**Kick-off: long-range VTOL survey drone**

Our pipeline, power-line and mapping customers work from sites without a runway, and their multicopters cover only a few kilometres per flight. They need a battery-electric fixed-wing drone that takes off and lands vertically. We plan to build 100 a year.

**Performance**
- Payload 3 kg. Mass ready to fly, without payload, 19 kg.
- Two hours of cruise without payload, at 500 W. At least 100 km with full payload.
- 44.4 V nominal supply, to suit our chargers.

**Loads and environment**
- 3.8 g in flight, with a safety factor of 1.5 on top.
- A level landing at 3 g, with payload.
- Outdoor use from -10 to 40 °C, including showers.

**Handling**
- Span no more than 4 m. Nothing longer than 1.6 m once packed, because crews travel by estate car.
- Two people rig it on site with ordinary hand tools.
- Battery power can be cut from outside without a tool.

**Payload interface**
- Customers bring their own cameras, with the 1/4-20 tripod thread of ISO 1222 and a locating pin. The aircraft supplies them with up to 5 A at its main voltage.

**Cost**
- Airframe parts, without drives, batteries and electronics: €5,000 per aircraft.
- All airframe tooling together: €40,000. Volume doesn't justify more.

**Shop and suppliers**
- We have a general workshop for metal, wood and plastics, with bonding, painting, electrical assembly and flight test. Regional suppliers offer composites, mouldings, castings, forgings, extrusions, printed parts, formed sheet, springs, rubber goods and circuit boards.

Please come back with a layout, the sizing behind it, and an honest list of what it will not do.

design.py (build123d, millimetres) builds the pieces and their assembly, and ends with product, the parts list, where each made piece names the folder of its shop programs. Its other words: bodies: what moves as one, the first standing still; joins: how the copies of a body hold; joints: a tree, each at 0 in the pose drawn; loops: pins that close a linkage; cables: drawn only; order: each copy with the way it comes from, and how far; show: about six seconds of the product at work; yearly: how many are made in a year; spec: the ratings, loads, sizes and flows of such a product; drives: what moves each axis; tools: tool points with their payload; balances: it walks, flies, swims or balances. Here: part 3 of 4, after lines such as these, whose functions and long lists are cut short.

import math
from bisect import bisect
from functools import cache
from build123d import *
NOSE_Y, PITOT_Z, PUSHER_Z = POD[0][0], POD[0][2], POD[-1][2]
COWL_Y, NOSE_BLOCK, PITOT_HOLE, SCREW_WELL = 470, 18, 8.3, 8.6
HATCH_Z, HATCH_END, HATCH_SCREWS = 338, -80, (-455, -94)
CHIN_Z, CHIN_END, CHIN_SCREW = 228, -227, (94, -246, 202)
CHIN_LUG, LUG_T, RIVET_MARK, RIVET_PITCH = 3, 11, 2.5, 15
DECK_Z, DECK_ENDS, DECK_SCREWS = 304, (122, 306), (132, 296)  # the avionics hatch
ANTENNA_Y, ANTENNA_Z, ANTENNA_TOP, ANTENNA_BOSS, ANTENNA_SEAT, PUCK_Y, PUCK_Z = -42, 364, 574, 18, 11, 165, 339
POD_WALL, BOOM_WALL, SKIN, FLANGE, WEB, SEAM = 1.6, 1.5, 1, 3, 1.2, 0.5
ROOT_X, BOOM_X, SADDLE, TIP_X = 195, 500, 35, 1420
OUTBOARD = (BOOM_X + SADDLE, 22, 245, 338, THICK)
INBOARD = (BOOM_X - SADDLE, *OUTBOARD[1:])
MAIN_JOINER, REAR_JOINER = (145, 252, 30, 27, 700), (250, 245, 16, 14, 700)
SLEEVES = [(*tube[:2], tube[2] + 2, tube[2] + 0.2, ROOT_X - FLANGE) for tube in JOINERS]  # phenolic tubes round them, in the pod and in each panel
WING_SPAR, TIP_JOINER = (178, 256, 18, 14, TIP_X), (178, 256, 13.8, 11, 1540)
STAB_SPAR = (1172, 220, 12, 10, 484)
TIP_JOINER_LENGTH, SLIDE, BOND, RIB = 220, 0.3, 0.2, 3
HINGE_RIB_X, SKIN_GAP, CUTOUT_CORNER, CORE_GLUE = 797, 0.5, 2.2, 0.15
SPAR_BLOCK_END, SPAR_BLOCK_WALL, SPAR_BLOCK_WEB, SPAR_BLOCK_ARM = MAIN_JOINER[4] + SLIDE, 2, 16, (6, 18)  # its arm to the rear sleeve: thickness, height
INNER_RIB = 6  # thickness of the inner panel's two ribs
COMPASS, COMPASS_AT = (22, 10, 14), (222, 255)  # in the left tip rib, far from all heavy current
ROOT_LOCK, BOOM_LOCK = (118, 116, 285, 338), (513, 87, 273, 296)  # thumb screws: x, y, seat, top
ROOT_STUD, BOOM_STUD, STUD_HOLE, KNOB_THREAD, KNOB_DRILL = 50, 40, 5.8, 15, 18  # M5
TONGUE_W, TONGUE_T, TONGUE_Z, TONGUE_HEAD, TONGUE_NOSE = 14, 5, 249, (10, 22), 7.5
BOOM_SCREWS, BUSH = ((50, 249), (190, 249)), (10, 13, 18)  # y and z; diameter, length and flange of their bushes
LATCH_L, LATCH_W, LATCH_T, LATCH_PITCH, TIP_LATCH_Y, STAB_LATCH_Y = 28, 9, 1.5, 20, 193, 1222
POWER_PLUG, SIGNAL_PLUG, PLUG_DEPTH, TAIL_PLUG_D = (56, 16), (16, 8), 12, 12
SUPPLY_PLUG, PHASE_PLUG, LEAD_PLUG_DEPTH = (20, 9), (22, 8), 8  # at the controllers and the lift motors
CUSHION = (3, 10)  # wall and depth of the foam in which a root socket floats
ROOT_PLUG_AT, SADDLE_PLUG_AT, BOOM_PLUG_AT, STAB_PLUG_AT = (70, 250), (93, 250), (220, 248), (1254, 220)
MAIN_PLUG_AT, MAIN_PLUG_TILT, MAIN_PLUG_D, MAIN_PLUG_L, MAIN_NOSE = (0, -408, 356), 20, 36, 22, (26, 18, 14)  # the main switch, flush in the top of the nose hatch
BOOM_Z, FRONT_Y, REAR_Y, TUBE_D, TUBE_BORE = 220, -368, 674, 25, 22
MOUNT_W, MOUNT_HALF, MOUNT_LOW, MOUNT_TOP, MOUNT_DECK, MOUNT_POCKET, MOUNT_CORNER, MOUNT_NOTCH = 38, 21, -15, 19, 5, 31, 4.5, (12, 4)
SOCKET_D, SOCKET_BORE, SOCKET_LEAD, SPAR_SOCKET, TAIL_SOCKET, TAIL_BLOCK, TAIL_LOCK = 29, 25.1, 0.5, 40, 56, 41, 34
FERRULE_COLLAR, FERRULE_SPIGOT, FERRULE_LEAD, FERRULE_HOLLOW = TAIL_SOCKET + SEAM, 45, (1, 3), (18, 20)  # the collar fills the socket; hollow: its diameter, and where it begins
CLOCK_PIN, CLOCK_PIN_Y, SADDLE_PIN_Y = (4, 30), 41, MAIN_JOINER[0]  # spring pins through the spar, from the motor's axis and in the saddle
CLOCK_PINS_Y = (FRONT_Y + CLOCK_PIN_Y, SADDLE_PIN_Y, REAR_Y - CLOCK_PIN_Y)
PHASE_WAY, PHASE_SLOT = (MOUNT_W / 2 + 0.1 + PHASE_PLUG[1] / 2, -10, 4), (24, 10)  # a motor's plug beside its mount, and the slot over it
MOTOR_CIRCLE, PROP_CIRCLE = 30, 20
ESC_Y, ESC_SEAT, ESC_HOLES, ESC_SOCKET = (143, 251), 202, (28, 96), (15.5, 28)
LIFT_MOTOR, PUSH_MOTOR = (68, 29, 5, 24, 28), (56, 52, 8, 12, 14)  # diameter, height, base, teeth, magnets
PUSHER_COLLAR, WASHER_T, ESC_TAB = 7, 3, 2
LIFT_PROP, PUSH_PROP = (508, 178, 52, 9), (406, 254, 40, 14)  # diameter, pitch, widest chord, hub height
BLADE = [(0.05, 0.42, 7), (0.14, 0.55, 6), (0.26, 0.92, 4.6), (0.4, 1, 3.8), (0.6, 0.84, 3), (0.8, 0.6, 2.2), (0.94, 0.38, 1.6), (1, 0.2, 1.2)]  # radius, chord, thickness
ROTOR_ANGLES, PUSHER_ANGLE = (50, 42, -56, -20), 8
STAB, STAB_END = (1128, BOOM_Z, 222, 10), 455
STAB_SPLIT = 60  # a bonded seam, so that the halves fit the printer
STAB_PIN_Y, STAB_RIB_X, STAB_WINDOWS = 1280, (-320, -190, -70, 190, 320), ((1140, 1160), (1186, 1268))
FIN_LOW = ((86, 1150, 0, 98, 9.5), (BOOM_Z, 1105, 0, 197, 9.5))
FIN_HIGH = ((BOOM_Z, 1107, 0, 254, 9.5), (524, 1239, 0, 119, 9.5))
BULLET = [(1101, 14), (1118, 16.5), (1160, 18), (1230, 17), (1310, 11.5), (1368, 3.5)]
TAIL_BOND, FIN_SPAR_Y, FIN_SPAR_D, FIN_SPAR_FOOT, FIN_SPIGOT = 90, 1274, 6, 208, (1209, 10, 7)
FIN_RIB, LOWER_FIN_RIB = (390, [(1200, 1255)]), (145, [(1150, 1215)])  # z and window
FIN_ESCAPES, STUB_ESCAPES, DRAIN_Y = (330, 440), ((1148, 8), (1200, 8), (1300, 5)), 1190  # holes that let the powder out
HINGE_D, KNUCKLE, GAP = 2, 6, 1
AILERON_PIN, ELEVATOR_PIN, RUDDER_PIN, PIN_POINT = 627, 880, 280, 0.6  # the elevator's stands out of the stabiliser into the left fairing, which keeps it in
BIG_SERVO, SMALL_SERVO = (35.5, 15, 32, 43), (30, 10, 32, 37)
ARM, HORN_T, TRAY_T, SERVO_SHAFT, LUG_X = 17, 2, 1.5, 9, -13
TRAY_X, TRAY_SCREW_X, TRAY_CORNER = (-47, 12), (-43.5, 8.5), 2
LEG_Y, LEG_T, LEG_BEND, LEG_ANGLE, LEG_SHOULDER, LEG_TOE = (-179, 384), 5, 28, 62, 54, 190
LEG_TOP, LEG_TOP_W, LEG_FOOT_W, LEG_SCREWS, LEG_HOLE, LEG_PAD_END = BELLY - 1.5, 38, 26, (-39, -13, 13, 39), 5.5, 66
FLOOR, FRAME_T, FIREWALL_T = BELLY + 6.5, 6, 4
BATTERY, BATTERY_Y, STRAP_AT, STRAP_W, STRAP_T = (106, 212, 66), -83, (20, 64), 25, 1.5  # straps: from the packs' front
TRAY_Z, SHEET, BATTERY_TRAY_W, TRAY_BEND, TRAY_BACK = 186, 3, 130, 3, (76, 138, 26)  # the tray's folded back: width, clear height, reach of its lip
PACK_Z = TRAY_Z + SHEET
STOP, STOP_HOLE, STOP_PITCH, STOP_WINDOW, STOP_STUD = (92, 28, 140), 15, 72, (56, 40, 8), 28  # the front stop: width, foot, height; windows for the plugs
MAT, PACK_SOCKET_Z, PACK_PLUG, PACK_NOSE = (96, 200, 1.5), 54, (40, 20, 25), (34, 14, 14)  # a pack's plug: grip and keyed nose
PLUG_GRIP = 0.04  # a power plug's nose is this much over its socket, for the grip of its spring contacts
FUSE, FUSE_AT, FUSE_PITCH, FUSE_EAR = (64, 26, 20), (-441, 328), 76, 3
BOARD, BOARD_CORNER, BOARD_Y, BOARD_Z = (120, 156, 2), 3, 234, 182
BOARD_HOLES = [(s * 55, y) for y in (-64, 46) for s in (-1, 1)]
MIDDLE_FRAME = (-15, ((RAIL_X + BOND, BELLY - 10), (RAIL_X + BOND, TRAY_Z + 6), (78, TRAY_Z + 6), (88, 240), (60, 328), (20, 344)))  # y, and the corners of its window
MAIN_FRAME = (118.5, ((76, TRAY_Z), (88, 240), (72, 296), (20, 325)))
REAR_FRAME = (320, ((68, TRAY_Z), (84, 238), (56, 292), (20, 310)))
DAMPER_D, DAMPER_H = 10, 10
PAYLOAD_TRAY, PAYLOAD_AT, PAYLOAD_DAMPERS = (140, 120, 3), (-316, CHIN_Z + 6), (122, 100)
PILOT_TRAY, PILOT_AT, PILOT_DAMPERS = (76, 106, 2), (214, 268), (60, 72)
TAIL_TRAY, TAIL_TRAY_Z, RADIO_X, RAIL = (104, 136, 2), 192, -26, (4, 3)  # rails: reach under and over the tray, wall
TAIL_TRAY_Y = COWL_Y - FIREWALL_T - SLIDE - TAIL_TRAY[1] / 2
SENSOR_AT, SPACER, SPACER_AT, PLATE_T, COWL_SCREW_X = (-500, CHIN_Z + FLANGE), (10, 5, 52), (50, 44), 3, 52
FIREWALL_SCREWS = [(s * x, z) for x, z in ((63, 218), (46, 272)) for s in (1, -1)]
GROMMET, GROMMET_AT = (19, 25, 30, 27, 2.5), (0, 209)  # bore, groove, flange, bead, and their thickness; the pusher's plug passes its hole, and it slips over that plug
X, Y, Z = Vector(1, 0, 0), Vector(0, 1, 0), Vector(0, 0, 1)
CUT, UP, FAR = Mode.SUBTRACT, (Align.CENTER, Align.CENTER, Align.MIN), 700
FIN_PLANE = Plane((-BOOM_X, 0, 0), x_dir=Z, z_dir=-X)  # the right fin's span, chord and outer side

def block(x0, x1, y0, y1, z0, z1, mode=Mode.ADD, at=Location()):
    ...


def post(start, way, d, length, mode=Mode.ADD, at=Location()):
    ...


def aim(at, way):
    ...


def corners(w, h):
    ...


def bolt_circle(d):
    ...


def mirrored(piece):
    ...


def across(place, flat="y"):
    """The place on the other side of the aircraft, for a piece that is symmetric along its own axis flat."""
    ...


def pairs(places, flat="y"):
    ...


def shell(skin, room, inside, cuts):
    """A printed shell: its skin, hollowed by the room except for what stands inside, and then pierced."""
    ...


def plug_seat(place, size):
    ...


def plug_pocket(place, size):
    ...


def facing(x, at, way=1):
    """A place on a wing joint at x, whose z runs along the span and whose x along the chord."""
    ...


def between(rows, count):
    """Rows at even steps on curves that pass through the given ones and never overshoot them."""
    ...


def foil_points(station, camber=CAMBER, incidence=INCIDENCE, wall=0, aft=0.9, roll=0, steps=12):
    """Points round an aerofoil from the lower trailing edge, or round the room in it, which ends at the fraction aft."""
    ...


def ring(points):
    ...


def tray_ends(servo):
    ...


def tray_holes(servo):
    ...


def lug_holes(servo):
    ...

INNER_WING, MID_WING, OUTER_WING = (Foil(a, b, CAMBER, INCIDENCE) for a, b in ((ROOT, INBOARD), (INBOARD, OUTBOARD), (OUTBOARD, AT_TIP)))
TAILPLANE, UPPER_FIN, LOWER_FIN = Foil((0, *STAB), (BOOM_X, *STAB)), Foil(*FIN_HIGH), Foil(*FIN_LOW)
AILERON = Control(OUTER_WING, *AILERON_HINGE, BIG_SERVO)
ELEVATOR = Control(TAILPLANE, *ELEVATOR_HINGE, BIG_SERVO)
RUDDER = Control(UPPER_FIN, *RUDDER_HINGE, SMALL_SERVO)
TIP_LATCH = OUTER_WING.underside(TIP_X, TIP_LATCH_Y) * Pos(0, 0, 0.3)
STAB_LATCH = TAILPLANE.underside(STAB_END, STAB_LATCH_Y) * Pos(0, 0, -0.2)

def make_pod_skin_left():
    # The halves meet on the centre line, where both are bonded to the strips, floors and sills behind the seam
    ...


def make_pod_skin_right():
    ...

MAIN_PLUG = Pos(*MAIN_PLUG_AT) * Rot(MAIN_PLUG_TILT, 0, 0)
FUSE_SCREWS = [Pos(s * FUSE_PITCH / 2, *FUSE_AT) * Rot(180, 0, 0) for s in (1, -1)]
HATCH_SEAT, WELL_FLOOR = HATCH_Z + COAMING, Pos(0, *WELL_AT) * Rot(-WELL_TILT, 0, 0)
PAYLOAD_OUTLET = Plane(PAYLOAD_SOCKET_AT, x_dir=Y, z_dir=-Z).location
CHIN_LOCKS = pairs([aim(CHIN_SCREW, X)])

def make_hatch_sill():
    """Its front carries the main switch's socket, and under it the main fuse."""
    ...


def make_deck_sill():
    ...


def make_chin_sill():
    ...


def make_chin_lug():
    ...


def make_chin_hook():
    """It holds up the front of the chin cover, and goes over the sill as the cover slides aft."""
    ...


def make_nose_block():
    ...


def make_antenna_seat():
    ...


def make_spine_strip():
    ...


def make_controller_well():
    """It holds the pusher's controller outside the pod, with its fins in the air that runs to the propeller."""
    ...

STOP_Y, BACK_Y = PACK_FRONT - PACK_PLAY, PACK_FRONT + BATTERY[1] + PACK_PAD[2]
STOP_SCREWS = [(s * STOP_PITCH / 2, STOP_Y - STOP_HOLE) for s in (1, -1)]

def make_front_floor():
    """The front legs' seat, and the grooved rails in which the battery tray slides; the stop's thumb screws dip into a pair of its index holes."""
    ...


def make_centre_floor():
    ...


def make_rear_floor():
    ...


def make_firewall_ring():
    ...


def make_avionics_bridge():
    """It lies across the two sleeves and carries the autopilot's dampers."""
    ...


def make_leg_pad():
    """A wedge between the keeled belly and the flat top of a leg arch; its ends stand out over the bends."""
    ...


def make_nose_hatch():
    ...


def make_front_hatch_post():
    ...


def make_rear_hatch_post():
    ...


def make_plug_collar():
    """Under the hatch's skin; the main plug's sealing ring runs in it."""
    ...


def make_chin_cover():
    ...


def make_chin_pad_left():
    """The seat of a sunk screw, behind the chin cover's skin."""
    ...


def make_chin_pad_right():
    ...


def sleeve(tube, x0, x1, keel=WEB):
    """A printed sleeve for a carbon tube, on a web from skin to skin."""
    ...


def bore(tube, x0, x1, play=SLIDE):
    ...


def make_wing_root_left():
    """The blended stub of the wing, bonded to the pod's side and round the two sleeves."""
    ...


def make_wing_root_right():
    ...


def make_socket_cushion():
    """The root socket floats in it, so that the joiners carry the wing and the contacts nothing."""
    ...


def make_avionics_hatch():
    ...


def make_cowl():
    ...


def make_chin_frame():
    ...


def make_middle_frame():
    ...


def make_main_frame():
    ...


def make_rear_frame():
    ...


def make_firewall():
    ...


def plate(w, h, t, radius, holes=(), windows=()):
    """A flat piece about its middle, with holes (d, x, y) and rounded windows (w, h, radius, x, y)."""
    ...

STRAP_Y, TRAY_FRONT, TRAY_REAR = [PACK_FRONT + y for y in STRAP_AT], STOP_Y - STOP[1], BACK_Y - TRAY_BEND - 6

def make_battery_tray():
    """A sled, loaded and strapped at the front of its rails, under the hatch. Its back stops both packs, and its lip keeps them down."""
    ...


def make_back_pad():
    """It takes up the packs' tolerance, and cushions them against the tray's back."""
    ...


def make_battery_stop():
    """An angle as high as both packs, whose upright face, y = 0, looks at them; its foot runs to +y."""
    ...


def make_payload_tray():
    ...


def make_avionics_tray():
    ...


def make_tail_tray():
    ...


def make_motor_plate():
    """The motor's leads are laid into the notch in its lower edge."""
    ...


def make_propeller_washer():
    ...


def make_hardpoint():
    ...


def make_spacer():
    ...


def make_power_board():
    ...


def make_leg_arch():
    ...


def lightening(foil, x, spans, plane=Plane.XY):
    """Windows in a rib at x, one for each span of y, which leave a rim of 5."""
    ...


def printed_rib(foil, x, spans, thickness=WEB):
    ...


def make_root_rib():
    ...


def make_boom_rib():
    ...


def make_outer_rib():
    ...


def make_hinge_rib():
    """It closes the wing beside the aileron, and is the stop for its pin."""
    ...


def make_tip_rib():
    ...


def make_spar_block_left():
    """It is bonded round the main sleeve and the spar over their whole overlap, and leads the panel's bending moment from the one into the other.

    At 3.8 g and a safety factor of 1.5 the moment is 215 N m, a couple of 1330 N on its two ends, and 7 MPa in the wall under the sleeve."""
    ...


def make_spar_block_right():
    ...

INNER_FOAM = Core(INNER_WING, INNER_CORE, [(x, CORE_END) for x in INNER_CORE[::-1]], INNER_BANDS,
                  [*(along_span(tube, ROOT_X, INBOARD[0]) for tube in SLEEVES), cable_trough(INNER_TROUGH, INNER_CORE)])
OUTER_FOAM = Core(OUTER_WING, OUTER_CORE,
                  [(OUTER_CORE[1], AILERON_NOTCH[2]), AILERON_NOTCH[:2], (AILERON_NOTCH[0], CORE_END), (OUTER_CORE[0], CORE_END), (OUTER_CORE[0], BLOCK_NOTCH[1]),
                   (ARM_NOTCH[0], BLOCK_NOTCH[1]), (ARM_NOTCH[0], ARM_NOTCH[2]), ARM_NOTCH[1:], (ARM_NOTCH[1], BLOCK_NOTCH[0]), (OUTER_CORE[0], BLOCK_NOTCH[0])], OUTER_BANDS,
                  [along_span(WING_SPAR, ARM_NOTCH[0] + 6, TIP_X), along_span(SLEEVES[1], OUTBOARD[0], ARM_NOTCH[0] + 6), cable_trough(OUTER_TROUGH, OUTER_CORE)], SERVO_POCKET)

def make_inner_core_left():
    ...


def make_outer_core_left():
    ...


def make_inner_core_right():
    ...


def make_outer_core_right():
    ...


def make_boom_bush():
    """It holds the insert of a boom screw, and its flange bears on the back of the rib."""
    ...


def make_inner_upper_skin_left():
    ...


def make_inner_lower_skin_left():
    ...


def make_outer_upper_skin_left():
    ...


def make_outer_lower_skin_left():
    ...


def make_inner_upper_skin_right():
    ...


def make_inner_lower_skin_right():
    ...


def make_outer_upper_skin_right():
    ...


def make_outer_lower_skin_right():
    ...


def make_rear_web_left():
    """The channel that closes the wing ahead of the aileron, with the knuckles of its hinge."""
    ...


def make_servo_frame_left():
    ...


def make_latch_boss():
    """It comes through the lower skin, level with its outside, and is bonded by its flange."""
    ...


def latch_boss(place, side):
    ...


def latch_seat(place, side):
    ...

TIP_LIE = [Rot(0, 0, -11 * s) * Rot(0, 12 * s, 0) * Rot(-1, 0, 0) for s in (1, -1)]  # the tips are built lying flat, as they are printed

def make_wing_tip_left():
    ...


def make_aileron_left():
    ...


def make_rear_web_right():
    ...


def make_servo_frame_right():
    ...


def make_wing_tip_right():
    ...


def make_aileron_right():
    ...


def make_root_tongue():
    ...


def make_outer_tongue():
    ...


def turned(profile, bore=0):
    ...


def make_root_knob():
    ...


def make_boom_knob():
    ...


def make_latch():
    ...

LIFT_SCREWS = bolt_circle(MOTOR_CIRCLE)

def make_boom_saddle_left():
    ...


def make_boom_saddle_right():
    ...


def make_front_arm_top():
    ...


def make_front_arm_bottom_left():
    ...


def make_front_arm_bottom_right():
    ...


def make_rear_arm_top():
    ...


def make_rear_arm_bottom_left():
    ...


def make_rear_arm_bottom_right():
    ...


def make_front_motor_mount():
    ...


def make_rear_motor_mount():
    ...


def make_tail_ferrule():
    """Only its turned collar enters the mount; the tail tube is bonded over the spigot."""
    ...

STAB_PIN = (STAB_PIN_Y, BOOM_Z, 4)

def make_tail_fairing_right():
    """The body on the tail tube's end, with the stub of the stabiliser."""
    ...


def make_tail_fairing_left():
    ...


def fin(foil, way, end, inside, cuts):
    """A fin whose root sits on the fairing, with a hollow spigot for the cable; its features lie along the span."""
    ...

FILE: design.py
@cache
def make_fin_right():
    with BuildPart() as inside:
        printed_rib(UPPER_FIN, *FIN_RIB)
        sleeve((FIN_SPAR_Y, 0, FIN_SPAR_D), BOOM_Z, FAR, 5)
        for z in FIN_ESCAPES:
            post((z, FIN_SPAR_Y - 6, 0), Y, 4.5, 12, CUT)
        add(RUDDER.cove(WEB))
        RUDDER.bay_frame(5)
    with BuildPart() as cuts:
        RUDDER.hinge_cuts()
        RUDDER.bay_cuts()
        bore((FIN_SPAR_Y, 0, FIN_SPAR_D), FIN_SPAR_FOOT, FAR, BOND)
    return fin(UPPER_FIN, 1, FIN_HIGH[1][0], inside, cuts)


def make_fin_left():
    return mirrored(make_fin_right())


def make_lower_fin():
    foot = FIN_LOW[0][0]
    with BuildPart() as inside:
        printed_rib(LOWER_FIN, *LOWER_FIN_RIB)
    with BuildPart() as cuts:
        post((foot - 1, DRAIN_Y, 0), X, 4, 4)
    return fin(LOWER_FIN, -1, foot, inside, cuts)


@cache
def make_rudder_right():
    with BuildPart() as piece:
        add(FIN_PLANE.location * RUDDER.surface(RUDDER.x0, RUDDER.x1, hollow=False))
    return piece.part


def make_rudder_left():
    return mirrored(make_rudder_right())


def stabiliser(x0, x1):
    side = 1 if x1 == STAB_END else -1
    end, latch, servo = side * STAB_END, STAB_LATCH if side > 0 else across(STAB_LATCH), x0 < 0 < x1
    plug = facing(end, STAB_PLUG_AT, -side)
    with BuildPart() as inside:
        for x in (x for x in STAB_RIB_X if x0 < x < x1):
            printed_rib(TAILPLANE, x, STAB_WINDOWS)
        printed_rib(TAILPLANE, STAB_SPLIT - 2, STAB_WINDOWS, 2.9)
        block(STAB_SPLIT, STAB_SPLIT + 2, 0, 2 * FAR, 0, FAR)
        extrude(lightening(TAILPLANE, 0, STAB_WINDOWS, Plane.YZ.offset(STAB_SPLIT)), 3, both=True, mode=CUT)
        block(end - side * 2, end + side, 0, 2 * FAR, 0, FAR)
        sleeve(STAB_SPAR, x0, x1)
        sleeve(STAB_PIN, min(end, end - side * 14), max(end, end - side * 14))
        add(ELEVATOR.cove(WEB))
        if servo:
            ELEVATOR.bay_frame()
        latch_boss(latch, -1)
        plug_seat(plug * Pos(0, 0, -2), SIGNAL_PLUG)
        plug_seat(plug, SIGNAL_PLUG)
    with BuildPart() as cuts:
        ELEVATOR.hinge_cuts()
        if servo:
            ELEVATOR.bay_cuts()
        bore(STAB_SPAR, -FAR, FAR, BOND)
        post((end - side * 12, *STAB_PIN[:2]), X * side, STAB_PIN[2] + 0.1, 13)
        latch_seat(latch, -1)
        plug_pocket(plug, SIGNAL_PLUG)
    return shell(TAILPLANE.solid(x0, x1), TAILPLANE.solid(x0 - 1, x1 + 1, SKIN, 0.87), inside, cuts)


def make_stabiliser_left():
    return stabiliser(STAB_SPLIT, STAB_END)


def make_stabiliser_right():
    return stabiliser(-STAB_END, STAB_SPLIT)


@cache
def make_elevator_left():
    return ELEVATOR.surface(0, ELEVATOR.x1)


def make_elevator_right():
    return mirrored(make_elevator_left())


# ================================================================ servo linkage
def servo_tray(servo):
    """A flush cover with two posts for the servo's lugs; the arm comes out through its slot."""
    (y0, y1), length, thick = tray_ends(servo), servo[0], servo[1]
    with BuildPart() as piece:
        with BuildSketch():
            with Locations((sum(TRAY_X) / 2, (y0 + y1) / 2)):
                RectangleRounded(TRAY_X[1] - TRAY_X[0], y1 - y0, TRAY_CORNER)
            with Locations((-HORN_T / 2, 0)):
                SlotOverall(24, 4.5, rotation=90, mode=CUT)
            with Locations(*tray_holes(servo)):
                Circle(1.25, mode=CUT)
        extrude(amount=TRAY_T)
        for y, (a, b) in zip(lug_holes(servo), ((y0 + 3, -SERVO_SHAFT - SLIDE), (length - SERVO_SHAFT + SLIDE, y1 - 3))):
            block(LUG_X - 8, LUG_X, a, b, TRAY_T, TRAY_T + thick / 2 + 4)
            post((LUG_X, y, TRAY_T + thick / 2), -X, 1.75, 8, CUT)
    return piece.part


@cache
def make_servo_tray():
    return servo_tray(BIG_SERVO)


def make_servo_tray_right():
    return mirrored(make_servo_tray())


@cache
def make_rudder_tray_right():
    return servo_tray(SMALL_SERVO)


def make_rudder_tray_left():
    return mirrored(make_rudder_tray_right())


HORN_TAPS = [(2, 0, -ARM)]


def make_horn():
    """About the hinge line; X runs aft, Y into the surface."""
    eye = 3.2
    with BuildPart() as piece:
        with BuildSketch():
            with BuildLine():
                tip = CenterArc((0, -ARM), eye, 135, 180)
                Polyline(tip @ 1, (18, -5), (18, 1.5), (4, 1.5), (4, -9.5), tip @ 0)
            make_face()
            with Locations((0, -ARM)):
                Circle(HORN_TAPS[0][0] / 2, mode=CUT)
        extrude(amount=HORN_T, dir=Z)
    return piece.part


def pin(d, length):
    with BuildPart() as piece:
        Cylinder(d / 2, length, align=UP)
    return piece.part


def hinge_pin(length):
    with BuildPart() as piece:
        Cylinder(HINGE_D / 2, length, align=UP)
        chamfer(piece.edges().filter_by(GeomType.CIRCLE), PIN_POINT)
    return piece.part


def make_aileron_pin():
    return hinge_pin(AILERON_PIN)


def make_elevator_pin():
    return hinge_pin(ELEVATOR_PIN)


def make_rudder_pin():
    return hinge_pin(RUDDER_PIN)


# ================================================================ bought pieces
def tube(outside, inside, length):
    with BuildPart() as piece:
        Cylinder(outside / 2, length, align=UP)
        Cylinder(inside / 2, length, align=UP, mode=CUT)
    return piece.part


def make_boom_spar():
    """Its three cross holes are drilled in one clamping, so that the pins set both motors square to the wing."""
    with BuildPart() as piece:
        add(tube(*TUBES["Boom spar"]))
        for y in CLOCK_PINS_Y:
            post((0, -TUBE_D, y - FRONT_Y - MOUNT_HALF), Y, CLOCK_PIN[0], 2 * TUBE_D, CUT)
    return piece.part


def screw(d, length, head, high, key, dome=0.0):
    """Button, cap and pan head screws; the shank points to -z."""
    with BuildPart() as piece:
        with BuildSketch(Plane.XZ):
            Polygon((0, -length), (d / 2, -length), (d / 2, 0), (head / 2, 0), (head / 2, high * (1 - dome) - 0.01), (head / 2 * (1 - dome / 2), high), (0, high), align=None)
        revolve(axis=Axis.Z)
        with BuildSketch(Plane.XY.offset(high)):
            RegularPolygon(key / 2, 6, major_radius=False)
        extrude(amount=-0.6 * high, mode=CUT)
    return piece.part


def button_screw(d, length):
    """ISO 7380"""
    return screw(d, length, 1.9 * d, 0.55 * d, {3: 2, 4: 2.5, 5: 3}[d], 0.8)


def make_spring_pin():
    """ISO 8752, as it sits; it is 4.4 across before it is driven in."""
    d, length = CLOCK_PIN
    with BuildPart() as piece:
        Cylinder(d / 2, length)
        chamfer(piece.edges().filter_by(GeomType.CIRCLE), 0.4)
        Cylinder(d / 2 - 0.8, length, mode=CUT)
        block(0, d, -0.2, 0.2, -length, length, CUT)
    return piece.part


def screw_rod(d, length):
    with BuildPart() as piece:
        post((0, 0, 0), -Z, d, length)
    return piece.part


def nut(d, flats, high):
    with BuildPart() as piece:
        with BuildSketch():
            RegularPolygon(flats / 2, 6, major_radius=False)
            Circle(d / 2, mode=CUT)
        extrude(amount=high)
    return piece.part


def insert(d, length):
    with BuildPart() as piece:
        post((0, 0, 0), -Z, d + 1, length)
        post((0, 0, 0), -Z, d, length, CUT)
    return piece.part


# The insides of the bought units
def stator(motor):
    """An outrunner's fixed part: base with four M4 on a 30 circle, bearing tube with two bearings, and wound teeth."""
    d, high, base, teeth, _ = motor
    low, top, tips = base + 2, high - 6.5, d / 2 - 4
    with BuildPart() as piece:
        post((0, 0, 0), Z, d - 14, base)
        post((0, 0, 0), Z, 22, high - 5.5)
        with BuildSketch(Plane.XY.offset(low)):
            Circle(0.55 * tips)
            with PolarLocations(0.75 * tips, teeth):
                Rectangle(0.49 * tips, 2.9 * tips / teeth)
        extrude(amount=top - low)
        post((0, 0, 2), Z, 8.06, high, CUT)
        post((0, 0, 7), Z, 15, high - 17.5, CUT)  # between the two bearings
        post((0, 0, 0), Z, 12, 2, CUT)
        for x, y in bolt_circle(MOTOR_CIRCLE):
            post((x, y, 0), Z, 4, base + 1.9, CUT)
    return piece.part


def bell(motor):
    """An outrunner's turning part: spoked top, steel ring with magnets, shaft and circlip."""
    d, high, base, _, magnets = motor
    post((0, 0, base + 1), Z, d, high - base - 3.5)
    post((0, 0, base + 1), Z, d - 3, high - base - 6, CUT)
    with BuildSketch(Plane.XY.offset(base + 2)) as sketch:
        with PolarLocations(d / 2 - 2.55, magnets):
            Rectangle(2.2, 2.2 * (d - 7) / magnets)
    extrude(sketch.sketch, high - base - 8.5)
    for k in range(6):
        post((0.34 * d, 0, high - 5), Z, 0.2 * d, 5, CUT, Rot(0, 0, 60 * k))
    post((0, 0, high - 5), Z, 29, 5)
    post((0, 0, 0.5), Z, 8, high - 5)
    post((0, 0, 1), Z, 11, 0.9)


def make_lift_bell():
    with BuildPart() as piece:
        bell(LIFT_MOTOR)
        post((0, 0, LIFT_MOTOR[1]), Z, 6, 4)
        for x, y in bolt_circle(PROP_CIRCLE):
            post((x, y, LIFT_MOTOR[1]), -Z, 3, 5, CUT)
    return piece.part


def make_pusher_bell():
    with BuildPart() as piece:
        bell(PUSH_MOTOR)
        post((0, 0, PUSH_MOTOR[1]), Z, 24, PUSHER_COLLAR)
        post((0, 0, PUSH_MOTOR[1]), Z, 8, PUSHER_COLLAR + 28)
    return piece.part


@cache
def propeller(size, bore, holes):
    """Two blades that turn clockwise seen from +z, where the thrust points."""
    diameter, pitch, widest, hub = size
    wires = []
    for at, wide, thick in between([(a * diameter / 2, w * widest, t) for a, w, t in BLADE], 14):
        angle = math.atan(pitch / (2 * math.pi * at)) * min(1, at / (0.13 * diameter)) ** 2
        wires.append(ring(foil_points((at, -0.4 * wide * math.cos(angle), hub / 2 + 0.4 * wide * math.sin(angle), wide, 100 * thick / wide), 2, math.degrees(angle))))
    with BuildPart() as piece:
        Cylinder(19, hub, align=UP)
        with PolarLocations(0, 2):
            add(Solid.make_loft(wires))
        post((0, 0, 0), Z, bore, hub, CUT)
        for x, y in bolt_circle(PROP_CIRCLE) * holes:
            post((x, y, 0), Z, 3.2, hub, CUT)
    return piece.part


ESC_SOCKETS = [Pos(s * ESC_SOCKET[0], -s * ESC_SOCKET[1], 0) * Rot(180, 0, 0) * Rot(0, 0, 90) for s in (-1, 1)]


def make_controller():
    """A finned motor controller; it seats on z = 0, where it has a socket for supply and pulses, and one for the phases."""
    with BuildPart() as piece:
        block(-19, 19, -ESC_HOLES[1] / 2 - 5, ESC_HOLES[1] / 2 + 5, 0, ESC_TAB)
        block(-20, 20, -42, 42, 0, 10)
        for k in range(-4, 5):
            block(4.7 * k - 1, 4.7 * k + 1, -40, 40, 10, 15)
        for s in (-1, 1):
            block(-9, 9, s * 43, s * 60, 0, ESC_TAB, CUT)
        for x, y in corners(*ESC_HOLES):
            post((x, y, 0), Z, 3.4, ESC_TAB, CUT)
        for place, size in zip(ESC_SOCKETS, (SUPPLY_PLUG, PHASE_PLUG)):
            extrude(place * keyed(size[0] - 2.4, size[1] - 2.4), -7, mode=CUT)
    return piece.part


def servo_case(servo):
    """About the output shaft, which runs along x."""
    length, thick, high, _ = servo
    with BuildPart() as piece:
        block(-5 - high, -5, -SERVO_SHAFT, length - SERVO_SHAFT, -thick / 2, thick / 2)
        block(LUG_X, LUG_X + 2, lug_holes(servo)[0] - 3, lug_holes(servo)[1] + 3, -thick / 2, thick / 2)
        post((-5, 0, 0), X, thick - 1, 2)
        post((-3, 0, 0), -X, 6.06, 9, CUT)
        for y in lug_holes(servo):
            post((LUG_X, y, 0), X, 2.4, 2, CUT)
    return piece.part


def make_servo_output():
    with BuildPart() as piece:
        with BuildSketch(Plane.YZ):
            Circle(4)
            Polygon((-4, 0), (-3, -ARM), (3, -ARM), (4, 0), align=None)
            with Locations((0, -ARM)):
                Circle(3)
                Circle(1, mode=CUT)
        extrude(amount=-HORN_T)
        post((-HORN_T, 0, 0), -X, 6, 9.9)
    return piece.part


def make_link_ball():
    with BuildPart() as piece:
        Sphere(2.5)
        Cylinder(1.8, 6)
        Hole(1.05)
    return piece.part


def make_link_eye():
    with BuildPart() as piece:
        Cylinder(4.2, 3)
        post((3.4, 0, 0), X, 4.4, 13.6)
        Sphere(2.53, mode=CUT)
        post((9, 0, 0), X, 2, 8, CUT)
    return piece.part


def keyed(w, h):
    """The outline of a plug's nose, which goes in one way round only."""
    with BuildSketch() as sketch:
        Rectangle(w, h)
        chamfer(sketch.vertices().group_by(Axis.X)[0], h / 4)
    return sketch.sketch


def socket(size):
    with BuildPart() as piece:
        block(-size[0] / 2, size[0] / 2, -size[1] / 2, size[1] / 2, -PLUG_DEPTH, 0)
        extrude(keyed(size[0] - 2.4, size[1] - 2.4), -7, mode=CUT)
    return piece.part


def plug(size, depth=PLUG_DEPTH):
    with BuildPart() as piece:
        block(-size[0] / 2, size[0] / 2, -size[1] / 2, size[1] / 2, 0, depth)
        extrude(keyed(size[0] - 2.7, size[1] - 2.7), -6.5)
    return piece.part


def make_tail_socket():
    with BuildPart() as piece:
        post((0, 0, 0), -Z, TAIL_PLUG_D, 5.5)
        post((0, 0, 0), -Z, 9, 4, CUT)
    return piece.part


def make_tail_plug():
    with BuildPart() as piece:
        post((0, 0, 0), Z, TAIL_PLUG_D, 8)
        post((0, 0, 0), -Z, 8.7, 3.6)
    return piece.part


def case(w, length, high, radius):
    with BuildPart() as piece:
        Box(w, length, high, align=UP)
        fillet(piece.edges().filter_by(Axis.Y), radius)
    return piece.part


PACK_SOCKET = Plane((0, -BATTERY[1] / 2, PACK_SOCKET_Z), x_dir=X, z_dir=-Y).location


def make_battery():
    with BuildPart() as piece:
        add(case(*BATTERY, 4))
        extrude(PACK_SOCKET * keyed(*PACK_NOSE[:2]), -PACK_NOSE[2] - 1, mode=CUT)
    return piece.part


def make_battery_plug():
    """Both poles of a pack, which go in one way round only."""
    width, high, length = PACK_PLUG
    with BuildPart() as piece:
        with BuildSketch():
            RectangleRounded(width, high, 4)
        extrude(amount=length)
        extrude(keyed(*(size + PLUG_GRIP for size in PACK_NOSE[:2])), -PACK_NOSE[2])
    return piece.part


def make_main_socket():
    with BuildPart() as piece:
        post((0, 0, 0), -Z, MAIN_PLUG_D, MAIN_PLUG_L)
        extrude(keyed(*MAIN_NOSE[:2]), -MAIN_NOSE[2] - 1, mode=CUT)
    return piece.part


def make_main_plug():
    """A loop with a sunk grip. Its nose is too high for a pack's socket."""
    with BuildPart() as piece:
        post((0, 0, 0), Z, MAIN_PLUG_D, MAIN_PLUG_L)
        post((0, 0, MAIN_PLUG_L), -Z, MAIN_PLUG_D - 4, 12, CUT)
        block(-2, 2, -MAIN_PLUG_D / 2 + 1, MAIN_PLUG_D / 2 - 1, 0, MAIN_PLUG_L)
        extrude(keyed(*(size + PLUG_GRIP for size in MAIN_NOSE[:2])), -MAIN_NOSE[2])
    return piece.part


def make_fuse():
    width, length, high = FUSE
    with BuildPart() as piece:
        add(plate(FUSE_PITCH + 12, length, FUSE_EAR, 4, [(3.4, s * FUSE_PITCH / 2, 0) for s in (-1, 1)]))
        add(plate(width, length, high, 3))
    return piece.part


def make_grommet():
    hole, groove, flange, bead, lip = GROMMET
    return turned([(flange / 2, lip), (flange / 2, 0), (groove / 2, 0), (groove / 2, -FIREWALL_T), (bead / 2, -FIREWALL_T), (groove / 2, -FIREWALL_T - lip)], hole)

def make_autopilot():
    with BuildPart() as piece:
        add(case(45, 84, 15, 2))
        block(-17, 17, -19, 19, 15, 20)
        for s in (-1, 1):  # rows of sockets
            for k in (-1, 0, 1):
                block(13 * k - 5, 13 * k + 5, s * 28, s * 33, 10, 15, CUT)
    return piece.part


def make_strap():
    w, h = BATTERY[0], PACK_Z - TRAY_Z + 2 * BATTERY[2] + MAT[2]
    with BuildPart() as piece:
        with BuildSketch(Plane.XZ):
            with Locations((0, h / 2)):
                RectangleRounded(w + 2 * STRAP_T, h + 2 * STRAP_T, STRAP_T)
                Rectangle(w, h, mode=CUT)
        extrude(amount=STRAP_W / 2, both=True)
    return piece.part


def make_damper():
    with BuildPart() as piece:
        post((0, 0, 0), Z, DAMPER_D, DAMPER_H)
        post((0, 0, 0), -Z, 3, 5)
        post((0, 0, DAMPER_H), -Z, 3, 5, CUT)
    return piece.part


def make_pitot():
    return turned([(2, 104), (2.8, 100), (2.8, 14), (4.5, 10), (5.5, 0), (4, 0), (4, -30), (2.5, -30), (2.5, -37)], 2)


def make_antenna():
    high = ANTENNA_TOP - ANTENNA_Z
    return turned([(2, high), (3, high - 3), (3.5, high - 60), (5.5, high - 95), (6, 14), (8, 10), (8, 0), (5, 0), (5, -19)])


def make_puck():
    return turned([(14, 17), (20, 15), (22.5, 11), (22.5, 0)])


# ================================================================ places; of each pair, the left side's come first
HERE, DOWN = [Location()], Rot(180, 0, 0)
MOTORS = [Pos(s * BOOM_X, y, BOOM_Z) for y in (FRONT_Y, REAR_Y) for s in (1, -1)]
STATORS = [m * Pos(0, 0, MOUNT_TOP) for m in MOTORS]
BELLS = [s * Rot(0, 0, a) for s, a in zip(STATORS, ROTOR_ANGLES)]
HUBS = [b * Pos(0, 0, LIFT_MOTOR[1]) for b in BELLS]
PUSHER = Pos(0, COWL_Y + SPACER[2] + PLATE_T, PUSHER_Z) * Rot(-90, 0, 0)
PUSHER_HUB = PUSHER * Rot(0, 0, -PUSHER_ANGLE) * Pos(0, 0, PUSH_MOTOR[1] + PUSHER_COLLAR + PUSH_PROP[3])
CONTROLLERS = [Pos(s * BOOM_X, y, ESC_SEAT) * DOWN * Rot(0, 0, turn) for s, turn in ((1, 0), (-1, 180)) for y in ESC_Y] + [WELL_FLOOR * Rot(0, 0, 180)]
ESC_SCREWS = [c * Pos(x, y, 0) for c in CONTROLLERS for x, y in corners(*ESC_HOLES)]
DAMPERS = [Pos(x, at[0] + y, at[1]) for at, pitch in ((PAYLOAD_AT, PAYLOAD_DAMPERS), (PILOT_AT, PILOT_DAMPERS)) for x, y in corners(*pitch)]
BOARD_SCREWS = [Pos(x, BOARD_Y + y, BOARD_Z) for x, y in BOARD_HOLES]
LIDS = [Pos(0, y, HATCH_SEAT) for y in HATCH_SCREWS] + [Pos(0, y, DECK_Z) for y in DECK_SCREWS] + [p * Pos(0, 0, -CHIN_LUG) for p in CHIN_LOCKS]
BOOM_BOLTS = pairs([aim((INBOARD[0], y, z), X) for y, z in BOOM_SCREWS])
LATCHES = pairs([TIP_LATCH]) + pairs([STAB_LATCH])
LATCH_SCREWS = [p * Pos(s * LATCH_PITCH / 2, 0, 0) for p in LATCHES for s in (-1, 1)]
PACKS = [Pos(0, BATTERY_Y, PACK_Z + k * (BATTERY[2] + MAT[2])) for k in (0, 1)]
FIREWALL_BOLTS = [aim((x, COWL_Y - FIREWALL_T, z), Y) for x, z in FIREWALL_SCREWS]
STOP_KNOBS = [Pos(x, y, PACK_Z + SHEET) for x, y in STOP_SCREWS]
MOTOR_PLUGS = [m * Pos(math.copysign(PHASE_WAY[0], m.position.X), math.copysign(PHASE_WAY[1], -m.position.Y), PHASE_WAY[2]) * Rot(0, 0, 90) for m in MOTORS]
SPACERS = [aim((x, COWL_Y, PUSHER_Z + z), Y) for x, z in corners(*SPACER_AT)]
ROOT_PLUGS, SADDLE_PLUGS = pairs([facing(ROOT_X, ROOT_PLUG_AT)]), pairs([facing(INBOARD[0], SADDLE_PLUG_AT)])
BOOM_PLUGS, STAB_PLUG = pairs([facing(OUTBOARD[0], BOOM_PLUG_AT)]), facing(-STAB_END, STAB_PLUG_AT)
TAIL_PLUGS = [Plane((s * BOOM_X, REAR_Y + MOUNT_HALF, BOOM_Z), x_dir=-Z, z_dir=Y).location for s in (1, -1)]
# The five linkages: name, control, where its foil lies, and whether it is the mirror image
LINKAGES = [("left aileron", AILERON, Location(), False), ("right aileron", AILERON, Location(), True), ("elevator", ELEVATOR, Location(), False),
            ("left rudder", RUDDER, FIN_PLANE.location, True), ("right rudder", RUDDER, FIN_PLANE.location, False)]


def linked(places, flat="y"):
    """Places in each of the five linkages, given for a control as it lies on its foil."""
    return [across(foil * p, flat) if other else foil * p for _, control, foil, other in LINKAGES for p in places(control)]


def balls(c):
    """The middles of a pushrod's two balls, each with x toward the other and z along the hinge."""
    ends = Vector(3, 0, c.shaft_z - ARM), Vector(3, c.hinge_y, c.hinge_z - ARM)
    return [c.tray * Plane(a, x_dir=b - a, z_dir=X).location for a, b in (ends, ends[::-1])]


def span(tube, x0):
    return aim((x0, *tube[:2]), X)


def lifted(places, by):
    return [p * Pos(0, 0, by) for p in places]


TRAYS, SHAFTS, BALLS = linked(lambda c: [c.tray], "x"), linked(lambda c: [c.tray * Pos(0, 0, c.shaft_z)]), linked(balls)
CASES, HINGES = linked(lambda c: [c.tray * Pos(0, 0, c.shaft_z)], "z"), linked(lambda c: [c.horn])
PINS = linked(lambda c: [aim(c.hinge(HINGE_RIB_X + RIB if c is AILERON else c.x0 - 8), c.axis)])
RODS = linked(lambda c: [balls(c)[0] * aim((10, 0, 0), -X)])
TUBES = {"Main joiner": (*MAIN_JOINER[2:4], 2 * MAIN_JOINER[4]), "Rear joiner": (*REAR_JOINER[2:4], 2 * REAR_JOINER[4]),
         "Wing spar": (*WING_SPAR[2:4], WING_SPAR[4] - OUTBOARD[0]), "Tip joiner": (*TIP_JOINER[2:4], TIP_JOINER_LENGTH),
         "Boom spar": (TUBE_D, TUBE_BORE, REAR_Y - FRONT_Y - 2 * MOUNT_HALF), "Stabiliser spar": (*STAB_SPAR[2:4], 2 * STAB_SPAR[4]),
         "Tail tube": (TUBE_D, TUBE_BORE, BULLET[0][0] + TAIL_BOND - REAR_Y - MOUNT_HALF - FERRULE_COLLAR), "Fin spar": (FIN_SPAR_D, 4, 315)}
SLEEVE_RUNS = {"Pod": (-SLEEVES[0][4], SLEEVES[0][4]), "Inner": (ROOT_X, INBOARD[0]), "Outer": (OUTBOARD[0], SPAR_BLOCK_END)}
SLEEVE_TUBES = {f"{where} {which} sleeve": (*tube[2:4], x1 - x0) for where, (x0, x1) in SLEEVE_RUNS.items() for which, tube in zip(("main", "rear"), SLEEVES)}
WING_RIBS = {"Root rib": (ROOT_X, INNER_RIB), "Boom rib": (INBOARD[0] - INNER_RIB, INNER_RIB), "Outer rib": (OUTBOARD[0], RIB), "Tip rib": (TIP_X - RIB, RIB), "Hinge rib": (HINGE_RIB_X, RIB)}
AT = {
    **{f"{name} frame": [Plane.XZ.offset(-y - FRAME_T / 2).location]
       for name, y in (("Chin", CHIN_END + FRAME_T / 2), ("Middle", MIDDLE_FRAME[0]), ("Main", MAIN_FRAME[0]), ("Rear", REAR_FRAME[0]))},
    "Chin lug": [Pos(s * (CHIN_SCREW[0] - CHIN_LUG - LUG_T / 2), 0, 0) for s in (1, -1)], "Leg pad": [Pos(0, y, 0) for y in LEG_Y],
    "Lower fin": [Pos(2 * BOOM_X, 0, 0), Location()],
    "Wing tip left": [TIP_LIE[0].inverse()], "Wing tip right": [TIP_LIE[1].inverse()],
    "Firewall": [Plane.XZ.offset(-COWL_Y).location], "Hardpoint": [Pos(0, y, FLOOR) for y in LEG_Y], "Leg arch": [Pos(0, y, 0) for y in LEG_Y],
    "Leg screw, nylon patch": [Pos(x, y, LEG_TOP - LEG_T) * DOWN for y in LEG_Y for x in LEG_SCREWS],
    "Battery tray": [Pos(0, 0, TRAY_Z)], "Battery": PACKS, "Battery mat": lifted(PACKS[:1], BATTERY[2]), "Battery plug": [pack * PACK_SOCKET for pack in PACKS],
    "Back pad": [Plane.XZ.offset(-BACK_Y).location * Pos(0, PACK_Z + BATTERY[2] + MAT[2] / 2, 0)],
    "Main fuse": [Pos(0, *FUSE_AT) * DOWN], "Fuse screw, nylon patch": lifted(FUSE_SCREWS, FUSE_EAR),
    "Firewall screw, nylon patch": lifted(FIREWALL_BOLTS, FIREWALL_T), "Grommet": [aim((GROMMET_AT[0], COWL_Y, GROMMET_AT[1]), Y)],
    "Battery stop": [Pos(0, STOP_Y, PACK_Z) * Rot(0, 0, 180)], "Stop stud, nylon patch": lifted(STOP_KNOBS, KNOB_THREAD - 2),
    "Battery strap": [Pos(0, y, TRAY_Z) for y in STRAP_Y], "Damper": DAMPERS[:4], "Autopilot damper": DAMPERS[4:], "Power board": [Pos(0, BOARD_Y, BOARD_Z)],
    "Payload tray": [Pos(0, PAYLOAD_AT[0], PAYLOAD_AT[1] + DAMPER_H)], "Avionics tray": [Pos(0, PILOT_AT[0], PILOT_AT[1] + DAMPER_H)],
    "Autopilot": [Pos(0, PILOT_AT[0], PILOT_AT[1] + DAMPER_H + PILOT_TRAY[2])], "Tail tray": [Pos(0, TAIL_TRAY_Y, TAIL_TRAY_Z)],
    "Data radio": [Pos(RADIO_X, TAIL_TRAY_Y, TAIL_TRAY_Z + TAIL_TRAY[2])], "Airspeed sensor": [Pos(0, *SENSOR_AT)], "GNSS puck": [Pos(0, PUCK_Y, PUCK_Z)],
    "Pitot": [aim((0, NOSE_Y, PITOT_Z), -Y)], "Pitot nut": [aim((0, NOSE_Y + NOSE_BLOCK, PITOT_Z), Y)],
    "Antenna": [Pos(0, ANTENNA_Y, ANTENNA_Z)], "Antenna nut": [Pos(0, ANTENNA_Y, ANTENNA_Z - ANTENNA_SEAT) * DOWN],
    "Main socket": [MAIN_PLUG], "Main plug": [MAIN_PLUG], "Root socket": ROOT_PLUGS + SADDLE_PLUGS, "Root plug": ROOT_PLUGS + SADDLE_PLUGS,
    "Socket cushion": lifted(ROOT_PLUGS, -1 - CUSHION[1]), "Payload socket": [PAYLOAD_OUTLET], "Compass": [facing(TIP_X, COMPASS_AT, -1)],
    "Supply plug": [c * ESC_SOCKETS[0] for c in CONTROLLERS], "Phase plug": [c * ESC_SOCKETS[1] for c in CONTROLLERS] + MOTOR_PLUGS, "Phase socket": MOTOR_PLUGS,
    "Signal socket": BOOM_PLUGS + [STAB_PLUG], "Signal plug": BOOM_PLUGS + [STAB_PLUG], "Tail socket": TAIL_PLUGS, "Tail plug": TAIL_PLUGS, "Tail ferrule": TAIL_PLUGS,
    "Spacer": SPACERS, "Spacer screw, thread lock": lifted(SPACERS, SPACER[2] + PLATE_T), "Motor plate": lifted([PUSHER], -PLATE_T),
    "Pusher stator": [PUSHER], "Pusher bell": [PUSHER], "Pusher propeller": [PUSHER_HUB * DOWN], "Pusher washer": [PUSHER_HUB], "Pusher nut": lifted([PUSHER_HUB], 1.6),
    "Main joiner": [span(MAIN_JOINER, -MAIN_JOINER[4])], "Rear joiner": [span(REAR_JOINER, -REAR_JOINER[4])], "Wing spar": pairs([span(WING_SPAR, OUTBOARD[0])]),
    "Tip joiner": pairs([span(TIP_JOINER, TIP_JOINER[4] - TIP_JOINER_LENGTH)]), "Stabiliser spar": [span(STAB_SPAR, -STAB_SPAR[4])],
    "Stabiliser pin": pairs([span(STAB_PIN, STAB_END - 12)]), "Fin spar": pairs([Pos(BOOM_X, FIN_SPAR_Y, FIN_SPAR_FOOT)]),
    **{name: [Plane.YZ.offset(x).location, Plane.YZ.offset(-x - thickness).location] for name, (x, thickness) in WING_RIBS.items()},
    **{f"{where} {which} sleeve": pairs([span(tube, x0)])[:1 + (x0 > 0)] for where, (x0, _) in SLEEVE_RUNS.items() for which, tube in zip(("main", "rear"), SLEEVES)},
    **{f"{panel} {half} skin {side}": [place] for panel, foil in (("Inner", INNER_WING), ("Outer", OUTER_WING)) for half in ("upper", "lower")
       for side, place in zip(("left", "right"), pairs([foil.chord_plane.location], "x"))},
    **{f"{panel} core {side}": [place] for panel, foam in (("Inner", INNER_FOAM), ("Outer", OUTER_FOAM)) for side, place in zip(("left", "right"), pairs([foam.plane.location], "x"))},
    "Boom bush": BOOM_BOLTS, "Latch boss": LATCH_SCREWS[0:4:2],
    "Root tongue": pairs([Pos(*ROOT_LOCK[:2], TONGUE_Z)]), "Outer tongue": pairs([Pos(*BOOM_LOCK[:2], TONGUE_Z)]),
    "Root knob": pairs([Pos(*ROOT_LOCK[:3])]) + STOP_KNOBS, "Boom knob": pairs([Pos(*BOOM_LOCK[:3])]), "Latch": LATCHES,
    "Root stud, nylon patch": pairs([Pos(*ROOT_LOCK[:2], TONGUE_Z - 3 + ROOT_STUD)]), "Boom stud, nylon patch": pairs([Pos(*BOOM_LOCK[:2], TONGUE_Z - 3 + BOOM_STUD)]),
    **{f"{end} arm top": pairs([Pos(BOOM_X, 0, 0)], "x") for end in ("Front", "Rear")},
    **{f"{end} arm bottom {side}": [Pos(s * BOOM_X, 0, 0)] for end in ("Front", "Rear") for side, s in (("left", 1), ("right", -1))},
    "Boom spar": [Plane((s * BOOM_X, FRONT_Y + MOUNT_HALF, BOOM_Z), x_dir=X, z_dir=Y).location for s in (1, -1)], "Tail tube": lifted(TAIL_PLUGS, FERRULE_COLLAR),
    "Spring pin": [Pos(s * BOOM_X, y, ESC_SEAT + 1 + CLOCK_PIN[1] / 2 if y == SADDLE_PIN_Y else BOOM_Z) for s in (1, -1) for y in CLOCK_PINS_Y],
    "Front motor mount": MOTORS[:2], "Rear motor mount": MOTORS[2:], "Lift stator": STATORS, "Lift bell": BELLS,
    "Propeller CW": [HUBS[0], HUBS[3]], "Propeller CCW": HUBS[1:3], "Propeller washer": lifted(HUBS, LIFT_PROP[3]),
    "Propeller screw, thread lock": [h * Pos(x, y, LIFT_PROP[3] + WASHER_T) for h in HUBS for x, y in bolt_circle(PROP_CIRCLE)],
    "Motor screw, thread lock": [s * Pos(x, y, -t) * DOWN for s, t in [*((s, MOUNT_DECK) for s in STATORS), (PUSHER, PLATE_T)] for x, y in LIFT_SCREWS],
    "Motor controller": CONTROLLERS, "Controller screw, thread lock": lifted(ESC_SCREWS, ESC_TAB), "Controller insert": ESC_SCREWS,
    "Boom screw, nylon patch": lifted(BOOM_BOLTS, FLANGE), "Boom insert": BOOM_BOLTS, "Tail lock screw, nylon patch": [m * Pos(0, TAIL_LOCK, MOUNT_LOW) * DOWN for m in MOTORS[2:]],
    "Hatch screw, nylon patch": lifted(LIDS, FLANGE), "Hatch insert": LIDS, "Latch screw, nylon patch": lifted(LATCH_SCREWS, LATCH_T), "Latch insert": LATCH_SCREWS,
    "Damper screw, nylon patch": lifted(DAMPERS[:4], DAMPER_H + PAYLOAD_TRAY[2]) + lifted(DAMPERS[4:], DAMPER_H + PILOT_TRAY[2]), "Board screw, nylon patch": lifted(BOARD_SCREWS, BOARD[2]),
    "Pod insert": DAMPERS + BOARD_SCREWS + FIREWALL_BOLTS + FUSE_SCREWS,
    "Cowl screw, nylon patch": [aim((s * COWL_SCREW_X, COWL_Y + FLANGE, PUSHER_Z), Y) for s in (1, -1)],
    "Servo tray": [TRAYS[0], TRAYS[2]], "Servo tray right": [TRAYS[1]], "Rudder tray left": [TRAYS[3]], "Rudder tray right": [TRAYS[4]],
    "Servo case": CASES[:3], "Servo output": SHAFTS[:3], "Rudder servo case": CASES[3:], "Rudder servo output": SHAFTS[3:],
    "Servo screw": linked(lambda c: [c.tray * aim((LUG_X + 2, y, c.shaft_z), X) for y in lug_holes(c.servo)]),
    "Servo tray screw": linked(lambda c: [c.tray * Pos(x, y, 0) * DOWN for x, y in tray_holes(c.servo)]),
    "Horn": linked(lambda c: [c.horn * Plane.YZ.offset(-HORN_T / 2).location], "z"), "Link ball": BALLS, "Link eye": BALLS, "Link screw, thread lock": lifted(BALLS, 3),
    "Link nut": [ball * aim((17, 0, 0), X) for ball in BALLS],
    "Aileron pushrod": RODS[:2], "Tail pushrod": RODS[2:], "Aileron pin": PINS[:2], "Elevator pin": PINS[2:3], "Rudder pin": PINS[3:],
}
AT["Horn"] = lifted(AT["Horn"], -HORN_T / 2)


def copies(name, piece):
    return [place * piece for place in AT.get(name, HERE)]


if __name__ == "__main__":
    assembly = Compound(children=[
        *copies("Pod skin left", make_pod_skin_left()),  # Pod skin left
        *copies("Pod skin right", make_pod_skin_right()),  # Pod skin right
        *copies("Wing root left", make_wing_root_left()),  # Wing root left
        *copies("Wing root right", make_wing_root_right()),  # Wing root right
        *copies("Cowl", make_cowl()),  # Cowl
        *copies("Nose hatch", make_nose_hatch()),  # Nose hatch
        *copies("Avionics hatch", make_avionics_hatch()),  # Avionics hatch
        *copies("Chin cover", make_chin_cover()),  # Chin cover
        *copies("Nose block", make_nose_block()),  # Nose block
        *copies("Hatch sill", make_hatch_sill()),  # Hatch sill
        *copies("Deck sill", make_deck_sill()),  # Deck sill
        *copies("Chin sill", make_chin_sill()),  # Chin sill
        *copies("Chin lug", make_chin_lug()),  # Chin lug
        *copies("Chin hook", make_chin_hook()),  # Chin hook
        *copies("Front hatch post", make_front_hatch_post()),  # Front hatch post
        *copies("Rear hatch post", make_rear_hatch_post()),  # Rear hatch post
        *copies("Chin pad left", make_chin_pad_left()),  # Chin pad left
        *copies("Chin pad right", make_chin_pad_right()),  # Chin pad right
        *copies("Antenna seat", make_antenna_seat()),  # Antenna seat
        *copies("Spine strip", make_spine_strip()),  # Spine strip
        *copies("Controller well", make_controller_well()),  # Controller well
        *copies("Plug collar", make_plug_collar()),  # Plug collar
        *copies("Socket cushion", make_socket_cushion()),  # Socket cushion
        *copies("Front floor", make_front_floor()),  # Front floor
        *copies("Centre floor", make_centre_floor()),  # Centre floor
        *copies("Rear floor", make_rear_floor()),  # Rear floor
        *copies("Firewall ring", make_firewall_ring()),  # Firewall ring
        *copies("Avionics bridge", make_avionics_bridge()),  # Avionics bridge
        *copies("Chin frame", make_chin_frame()),  # Chin frame
        *copies("Middle frame", make_middle_frame()),  # Middle frame
        *copies("Main frame", make_main_frame()),  # Main frame
        *copies("Rear frame", make_rear_frame()),  # Rear frame
        *copies("Firewall", make_firewall()),  # Firewall
        *copies("Hardpoint", make_hardpoint()),  # Hardpoint
        *copies("Leg pad", make_leg_pad()),  # Leg pad
        *copies("Leg arch", make_leg_arch()),  # Leg arch
        *copies("Battery tray", make_battery_tray()),  # Battery tray
        *copies("Battery stop", make_battery_stop()),  # Battery stop
        *copies("Payload tray", make_payload_tray()),  # Payload tray
        *copies("Avionics tray", make_avionics_tray()),  # Avionics tray
        *copies("Tail tray", make_tail_tray()),  # Tail tray
        *copies("Power board", make_power_board()),  # Power board
        *copies("Spacer", make_spacer()),  # Spacer
        *copies("Motor plate", make_motor_plate()),  # Motor plate
        *copies("Inner upper skin left", make_inner_upper_skin_left()),  # Inner upper skin left
        *copies("Inner upper skin right", make_inner_upper_skin_right()),  # Inner upper skin right
        *copies("Inner lower skin left", make_inner_lower_skin_left()),  # Inner lower skin left
        *copies("Inner lower skin right", make_inner_lower_skin_right()),  # Inner lower skin right
        *copies("Outer upper skin left", make_outer_upper_skin_left()),  # Outer upper skin left
        *copies("Outer upper skin right", make_outer_upper_skin_right()),  # Outer upper skin right
        *copies("Outer lower skin left", make_outer_lower_skin_left()),  # Outer lower skin left
        *copies("Outer lower skin right", make_outer_lower_skin_right()),  # Outer lower skin right
        *copies("Wing tip left", make_wing_tip_left()),  # Wing tip left
        *copies("Wing tip right", make_wing_tip_right()),  # Wing tip right
        *copies("Aileron left", make_aileron_left()),  # Aileron left
        *copies("Aileron right", make_aileron_right()),  # Aileron right
        *copies("Root rib", make_root_rib()),  # Root rib
        *copies("Boom rib", make_boom_rib()),  # Boom rib
        *copies("Outer rib", make_outer_rib()),  # Outer rib
        *copies("Hinge rib", make_hinge_rib()),  # Hinge rib
        *copies("Tip rib", make_tip_rib()),  # Tip rib
        *copies("Spar block left", make_spar_block_left()),  # Spar block left
        *copies("Spar block right", make_spar_block_right()),  # Spar block right
        *copies("Inner core left", make_inner_core_left()),  # Inner core left
        *copies("Inner core right", make_inner_core_right()),  # Inner core right
        *copies("Outer core left", make_outer_core_left()),  # Outer core left
        *copies("Outer core right", make_outer_core_right()),  # Outer core right
        *copies("Boom bush", make_boom_bush()),  # Boom bush
        *copies("Rear web left", make_rear_web_left()),  # Rear web left
        *copies("Rear web right", make_rear_web_right()),  # Rear web right
        *copies("Servo frame left", make_servo_frame_left()),  # Servo frame left
        *copies("Servo frame right", make_servo_frame_right()),  # Servo frame right
        *copies("Latch boss", make_latch_boss()),  # Latch boss
        *copies("Root tongue", make_root_tongue()),  # Root tongue
        *copies("Outer tongue", make_outer_tongue()),  # Outer tongue
        *copies("Root knob", make_root_knob()),  # Root knob
        *copies("Boom knob", make_boom_knob()),  # Boom knob
        *copies("Latch", make_latch()),  # Latch
        *copies("Boom saddle left", make_boom_saddle_left()),  # Boom saddle left
        *copies("Boom saddle right", make_boom_saddle_right()),  # Boom saddle right
        *copies("Front arm top", make_front_arm_top()),  # Front arm top
        *copies("Front arm bottom left", make_front_arm_bottom_left()),  # Front arm bottom left
        *copies("Front arm bottom right", make_front_arm_bottom_right()),  # Front arm bottom right
        *copies("Rear arm top", make_rear_arm_top()),  # Rear arm top
        *copies("Rear arm bottom left", make_rear_arm_bottom_left()),  # Rear arm bottom left
        *copies("Rear arm bottom right", make_rear_arm_bottom_right()),  # Rear arm bottom right
        *copies("Front motor mount", make_front_motor_mount()),  # Front motor mount
        *copies("Rear motor mount", make_rear_motor_mount()),  # Rear motor mount
        *copies("Tail ferrule", make_tail_ferrule()),  # Tail ferrule
        *copies("Propeller washer", make_propeller_washer()),  # Propeller washer
        *copies("Tail fairing left", make_tail_fairing_left()),  # Tail fairing left
        *copies("Tail fairing right", make_tail_fairing_right()),  # Tail fairing right
        *copies("Fin left", make_fin_left()),  # Fin left
        *copies("Fin right", make_fin_right()),  # Fin right
        *copies("Lower fin", make_lower_fin()),  # Lower fin
        *copies("Rudder left", make_rudder_left()),  # Rudder left
        *copies("Rudder right", make_rudder_right()),  # Rudder right
        *copies("Stabiliser left", make_stabiliser_left()),  # Stabiliser left
        *copies("Stabiliser right", make_stabiliser_right()),  # Stabiliser right
        *copies("Elevator left", make_elevator_left()),  # Elevator left
        *copies("Elevator right", make_elevator_right()),  # Elevator right
        *copies("Servo tray", make_servo_tray()),  # Servo tray
        *copies("Servo tray right", make_servo_tray_right()),  # Servo tray right
        *copies("Rudder tray left", make_rudder_tray_left()),  # Rudder tray left
        *copies("Rudder tray right", make_rudder_tray_right()),  # Rudder tray right
        *copies("Horn", make_horn()),  # Horn
        *copies("Aileron pin", make_aileron_pin()),  # Aileron pin
        *copies("Elevator pin", make_elevator_pin()),  # Elevator pin
        *copies("Rudder pin", make_rudder_pin()),  # Rudder pin
        *copies("Pod main sleeve", tube(*SLEEVE_TUBES["Pod main sleeve"])),  # Pod main sleeve
        *copies("Pod rear sleeve", tube(*SLEEVE_TUBES["Pod rear sleeve"])),  # Pod rear sleeve
        *copies("Inner main sleeve", tube(*SLEEVE_TUBES["Inner main sleeve"])),  # Inner main sleeve
        *copies("Inner rear sleeve", tube(*SLEEVE_TUBES["Inner rear sleeve"])),  # Inner rear sleeve
        *copies("Outer main sleeve", tube(*SLEEVE_TUBES["Outer main sleeve"])),  # Outer main sleeve
        *copies("Outer rear sleeve", tube(*SLEEVE_TUBES["Outer rear sleeve"])),  # Outer rear sleeve
        *copies("Main joiner", tube(*TUBES["Main joiner"])),  # Main joiner
        *copies("Rear joiner", tube(*TUBES["Rear joiner"])),  # Rear joiner
        *copies("Wing spar", tube(*TUBES["Wing spar"])),  # Wing spar
        *copies("Tip joiner", tube(*TUBES["Tip joiner"])),  # Tip joiner
        *copies("Boom spar", make_boom_spar()),  # Boom spar
        *copies("Stabiliser spar", tube(*TUBES["Stabiliser spar"])),  # Stabiliser spar
        *copies("Tail tube", tube(*TUBES["Tail tube"])),  # Tail tube
        *copies("Fin spar", tube(*TUBES["Fin spar"])),  # Fin spar
        *copies("Lift stator", stator(LIFT_MOTOR)),  # Lift stator
        *copies("Lift bell", make_lift_bell()),  # Lift bell
        *copies("Pusher stator", stator(PUSH_MOTOR)),  # Pusher stator
        *copies("Pusher bell", make_pusher_bell()),  # Pusher bell
        *copies("Propeller CW", propeller(LIFT_PROP, 6.1, True)),  # Propeller CW
        *copies("Propeller CCW", mirrored(propeller(LIFT_PROP, 6.1, True))),  # Propeller CCW
        *copies("Pusher propeller", propeller(PUSH_PROP, 8.1, False)),  # Pusher propeller
        *copies("Motor controller", make_controller()),  # Motor controller
        *copies("Servo case", servo_case(BIG_SERVO)),  # Servo case
        *copies("Servo output", make_servo_output()),  # Servo output
        *copies("Rudder servo case", servo_case(SMALL_SERVO)),  # Rudder servo case
        *copies("Rudder servo output", make_servo_output()),  # Rudder servo output
        *copies("Link ball", make_link_ball()),  # Link ball
        *copies("Link eye", make_link_eye()),  # Link eye
        *copies("Aileron pushrod", screw_rod(2, AILERON.rod - 20)),  # Aileron pushrod
        *copies("Tail pushrod", screw_rod(2, ELEVATOR.rod - 20)),  # Tail pushrod
        *copies("Root stud, nylon patch", screw_rod(5, ROOT_STUD)),  # Root stud, nylon patch
        *copies("Boom stud, nylon patch", screw_rod(5, BOOM_STUD)),  # Boom stud, nylon patch
        *copies("Stop stud, nylon patch", screw_rod(5, STOP_STUD)),  # Stop stud, nylon patch
        *copies("Battery", make_battery()),  # Battery
        *copies("Battery mat", plate(*MAT, 5)),  # Battery mat
        *copies("Back pad", make_back_pad()),  # Back pad
        *copies("Battery plug", make_battery_plug()),  # Battery plug
        *copies("Main fuse", make_fuse()),  # Main fuse
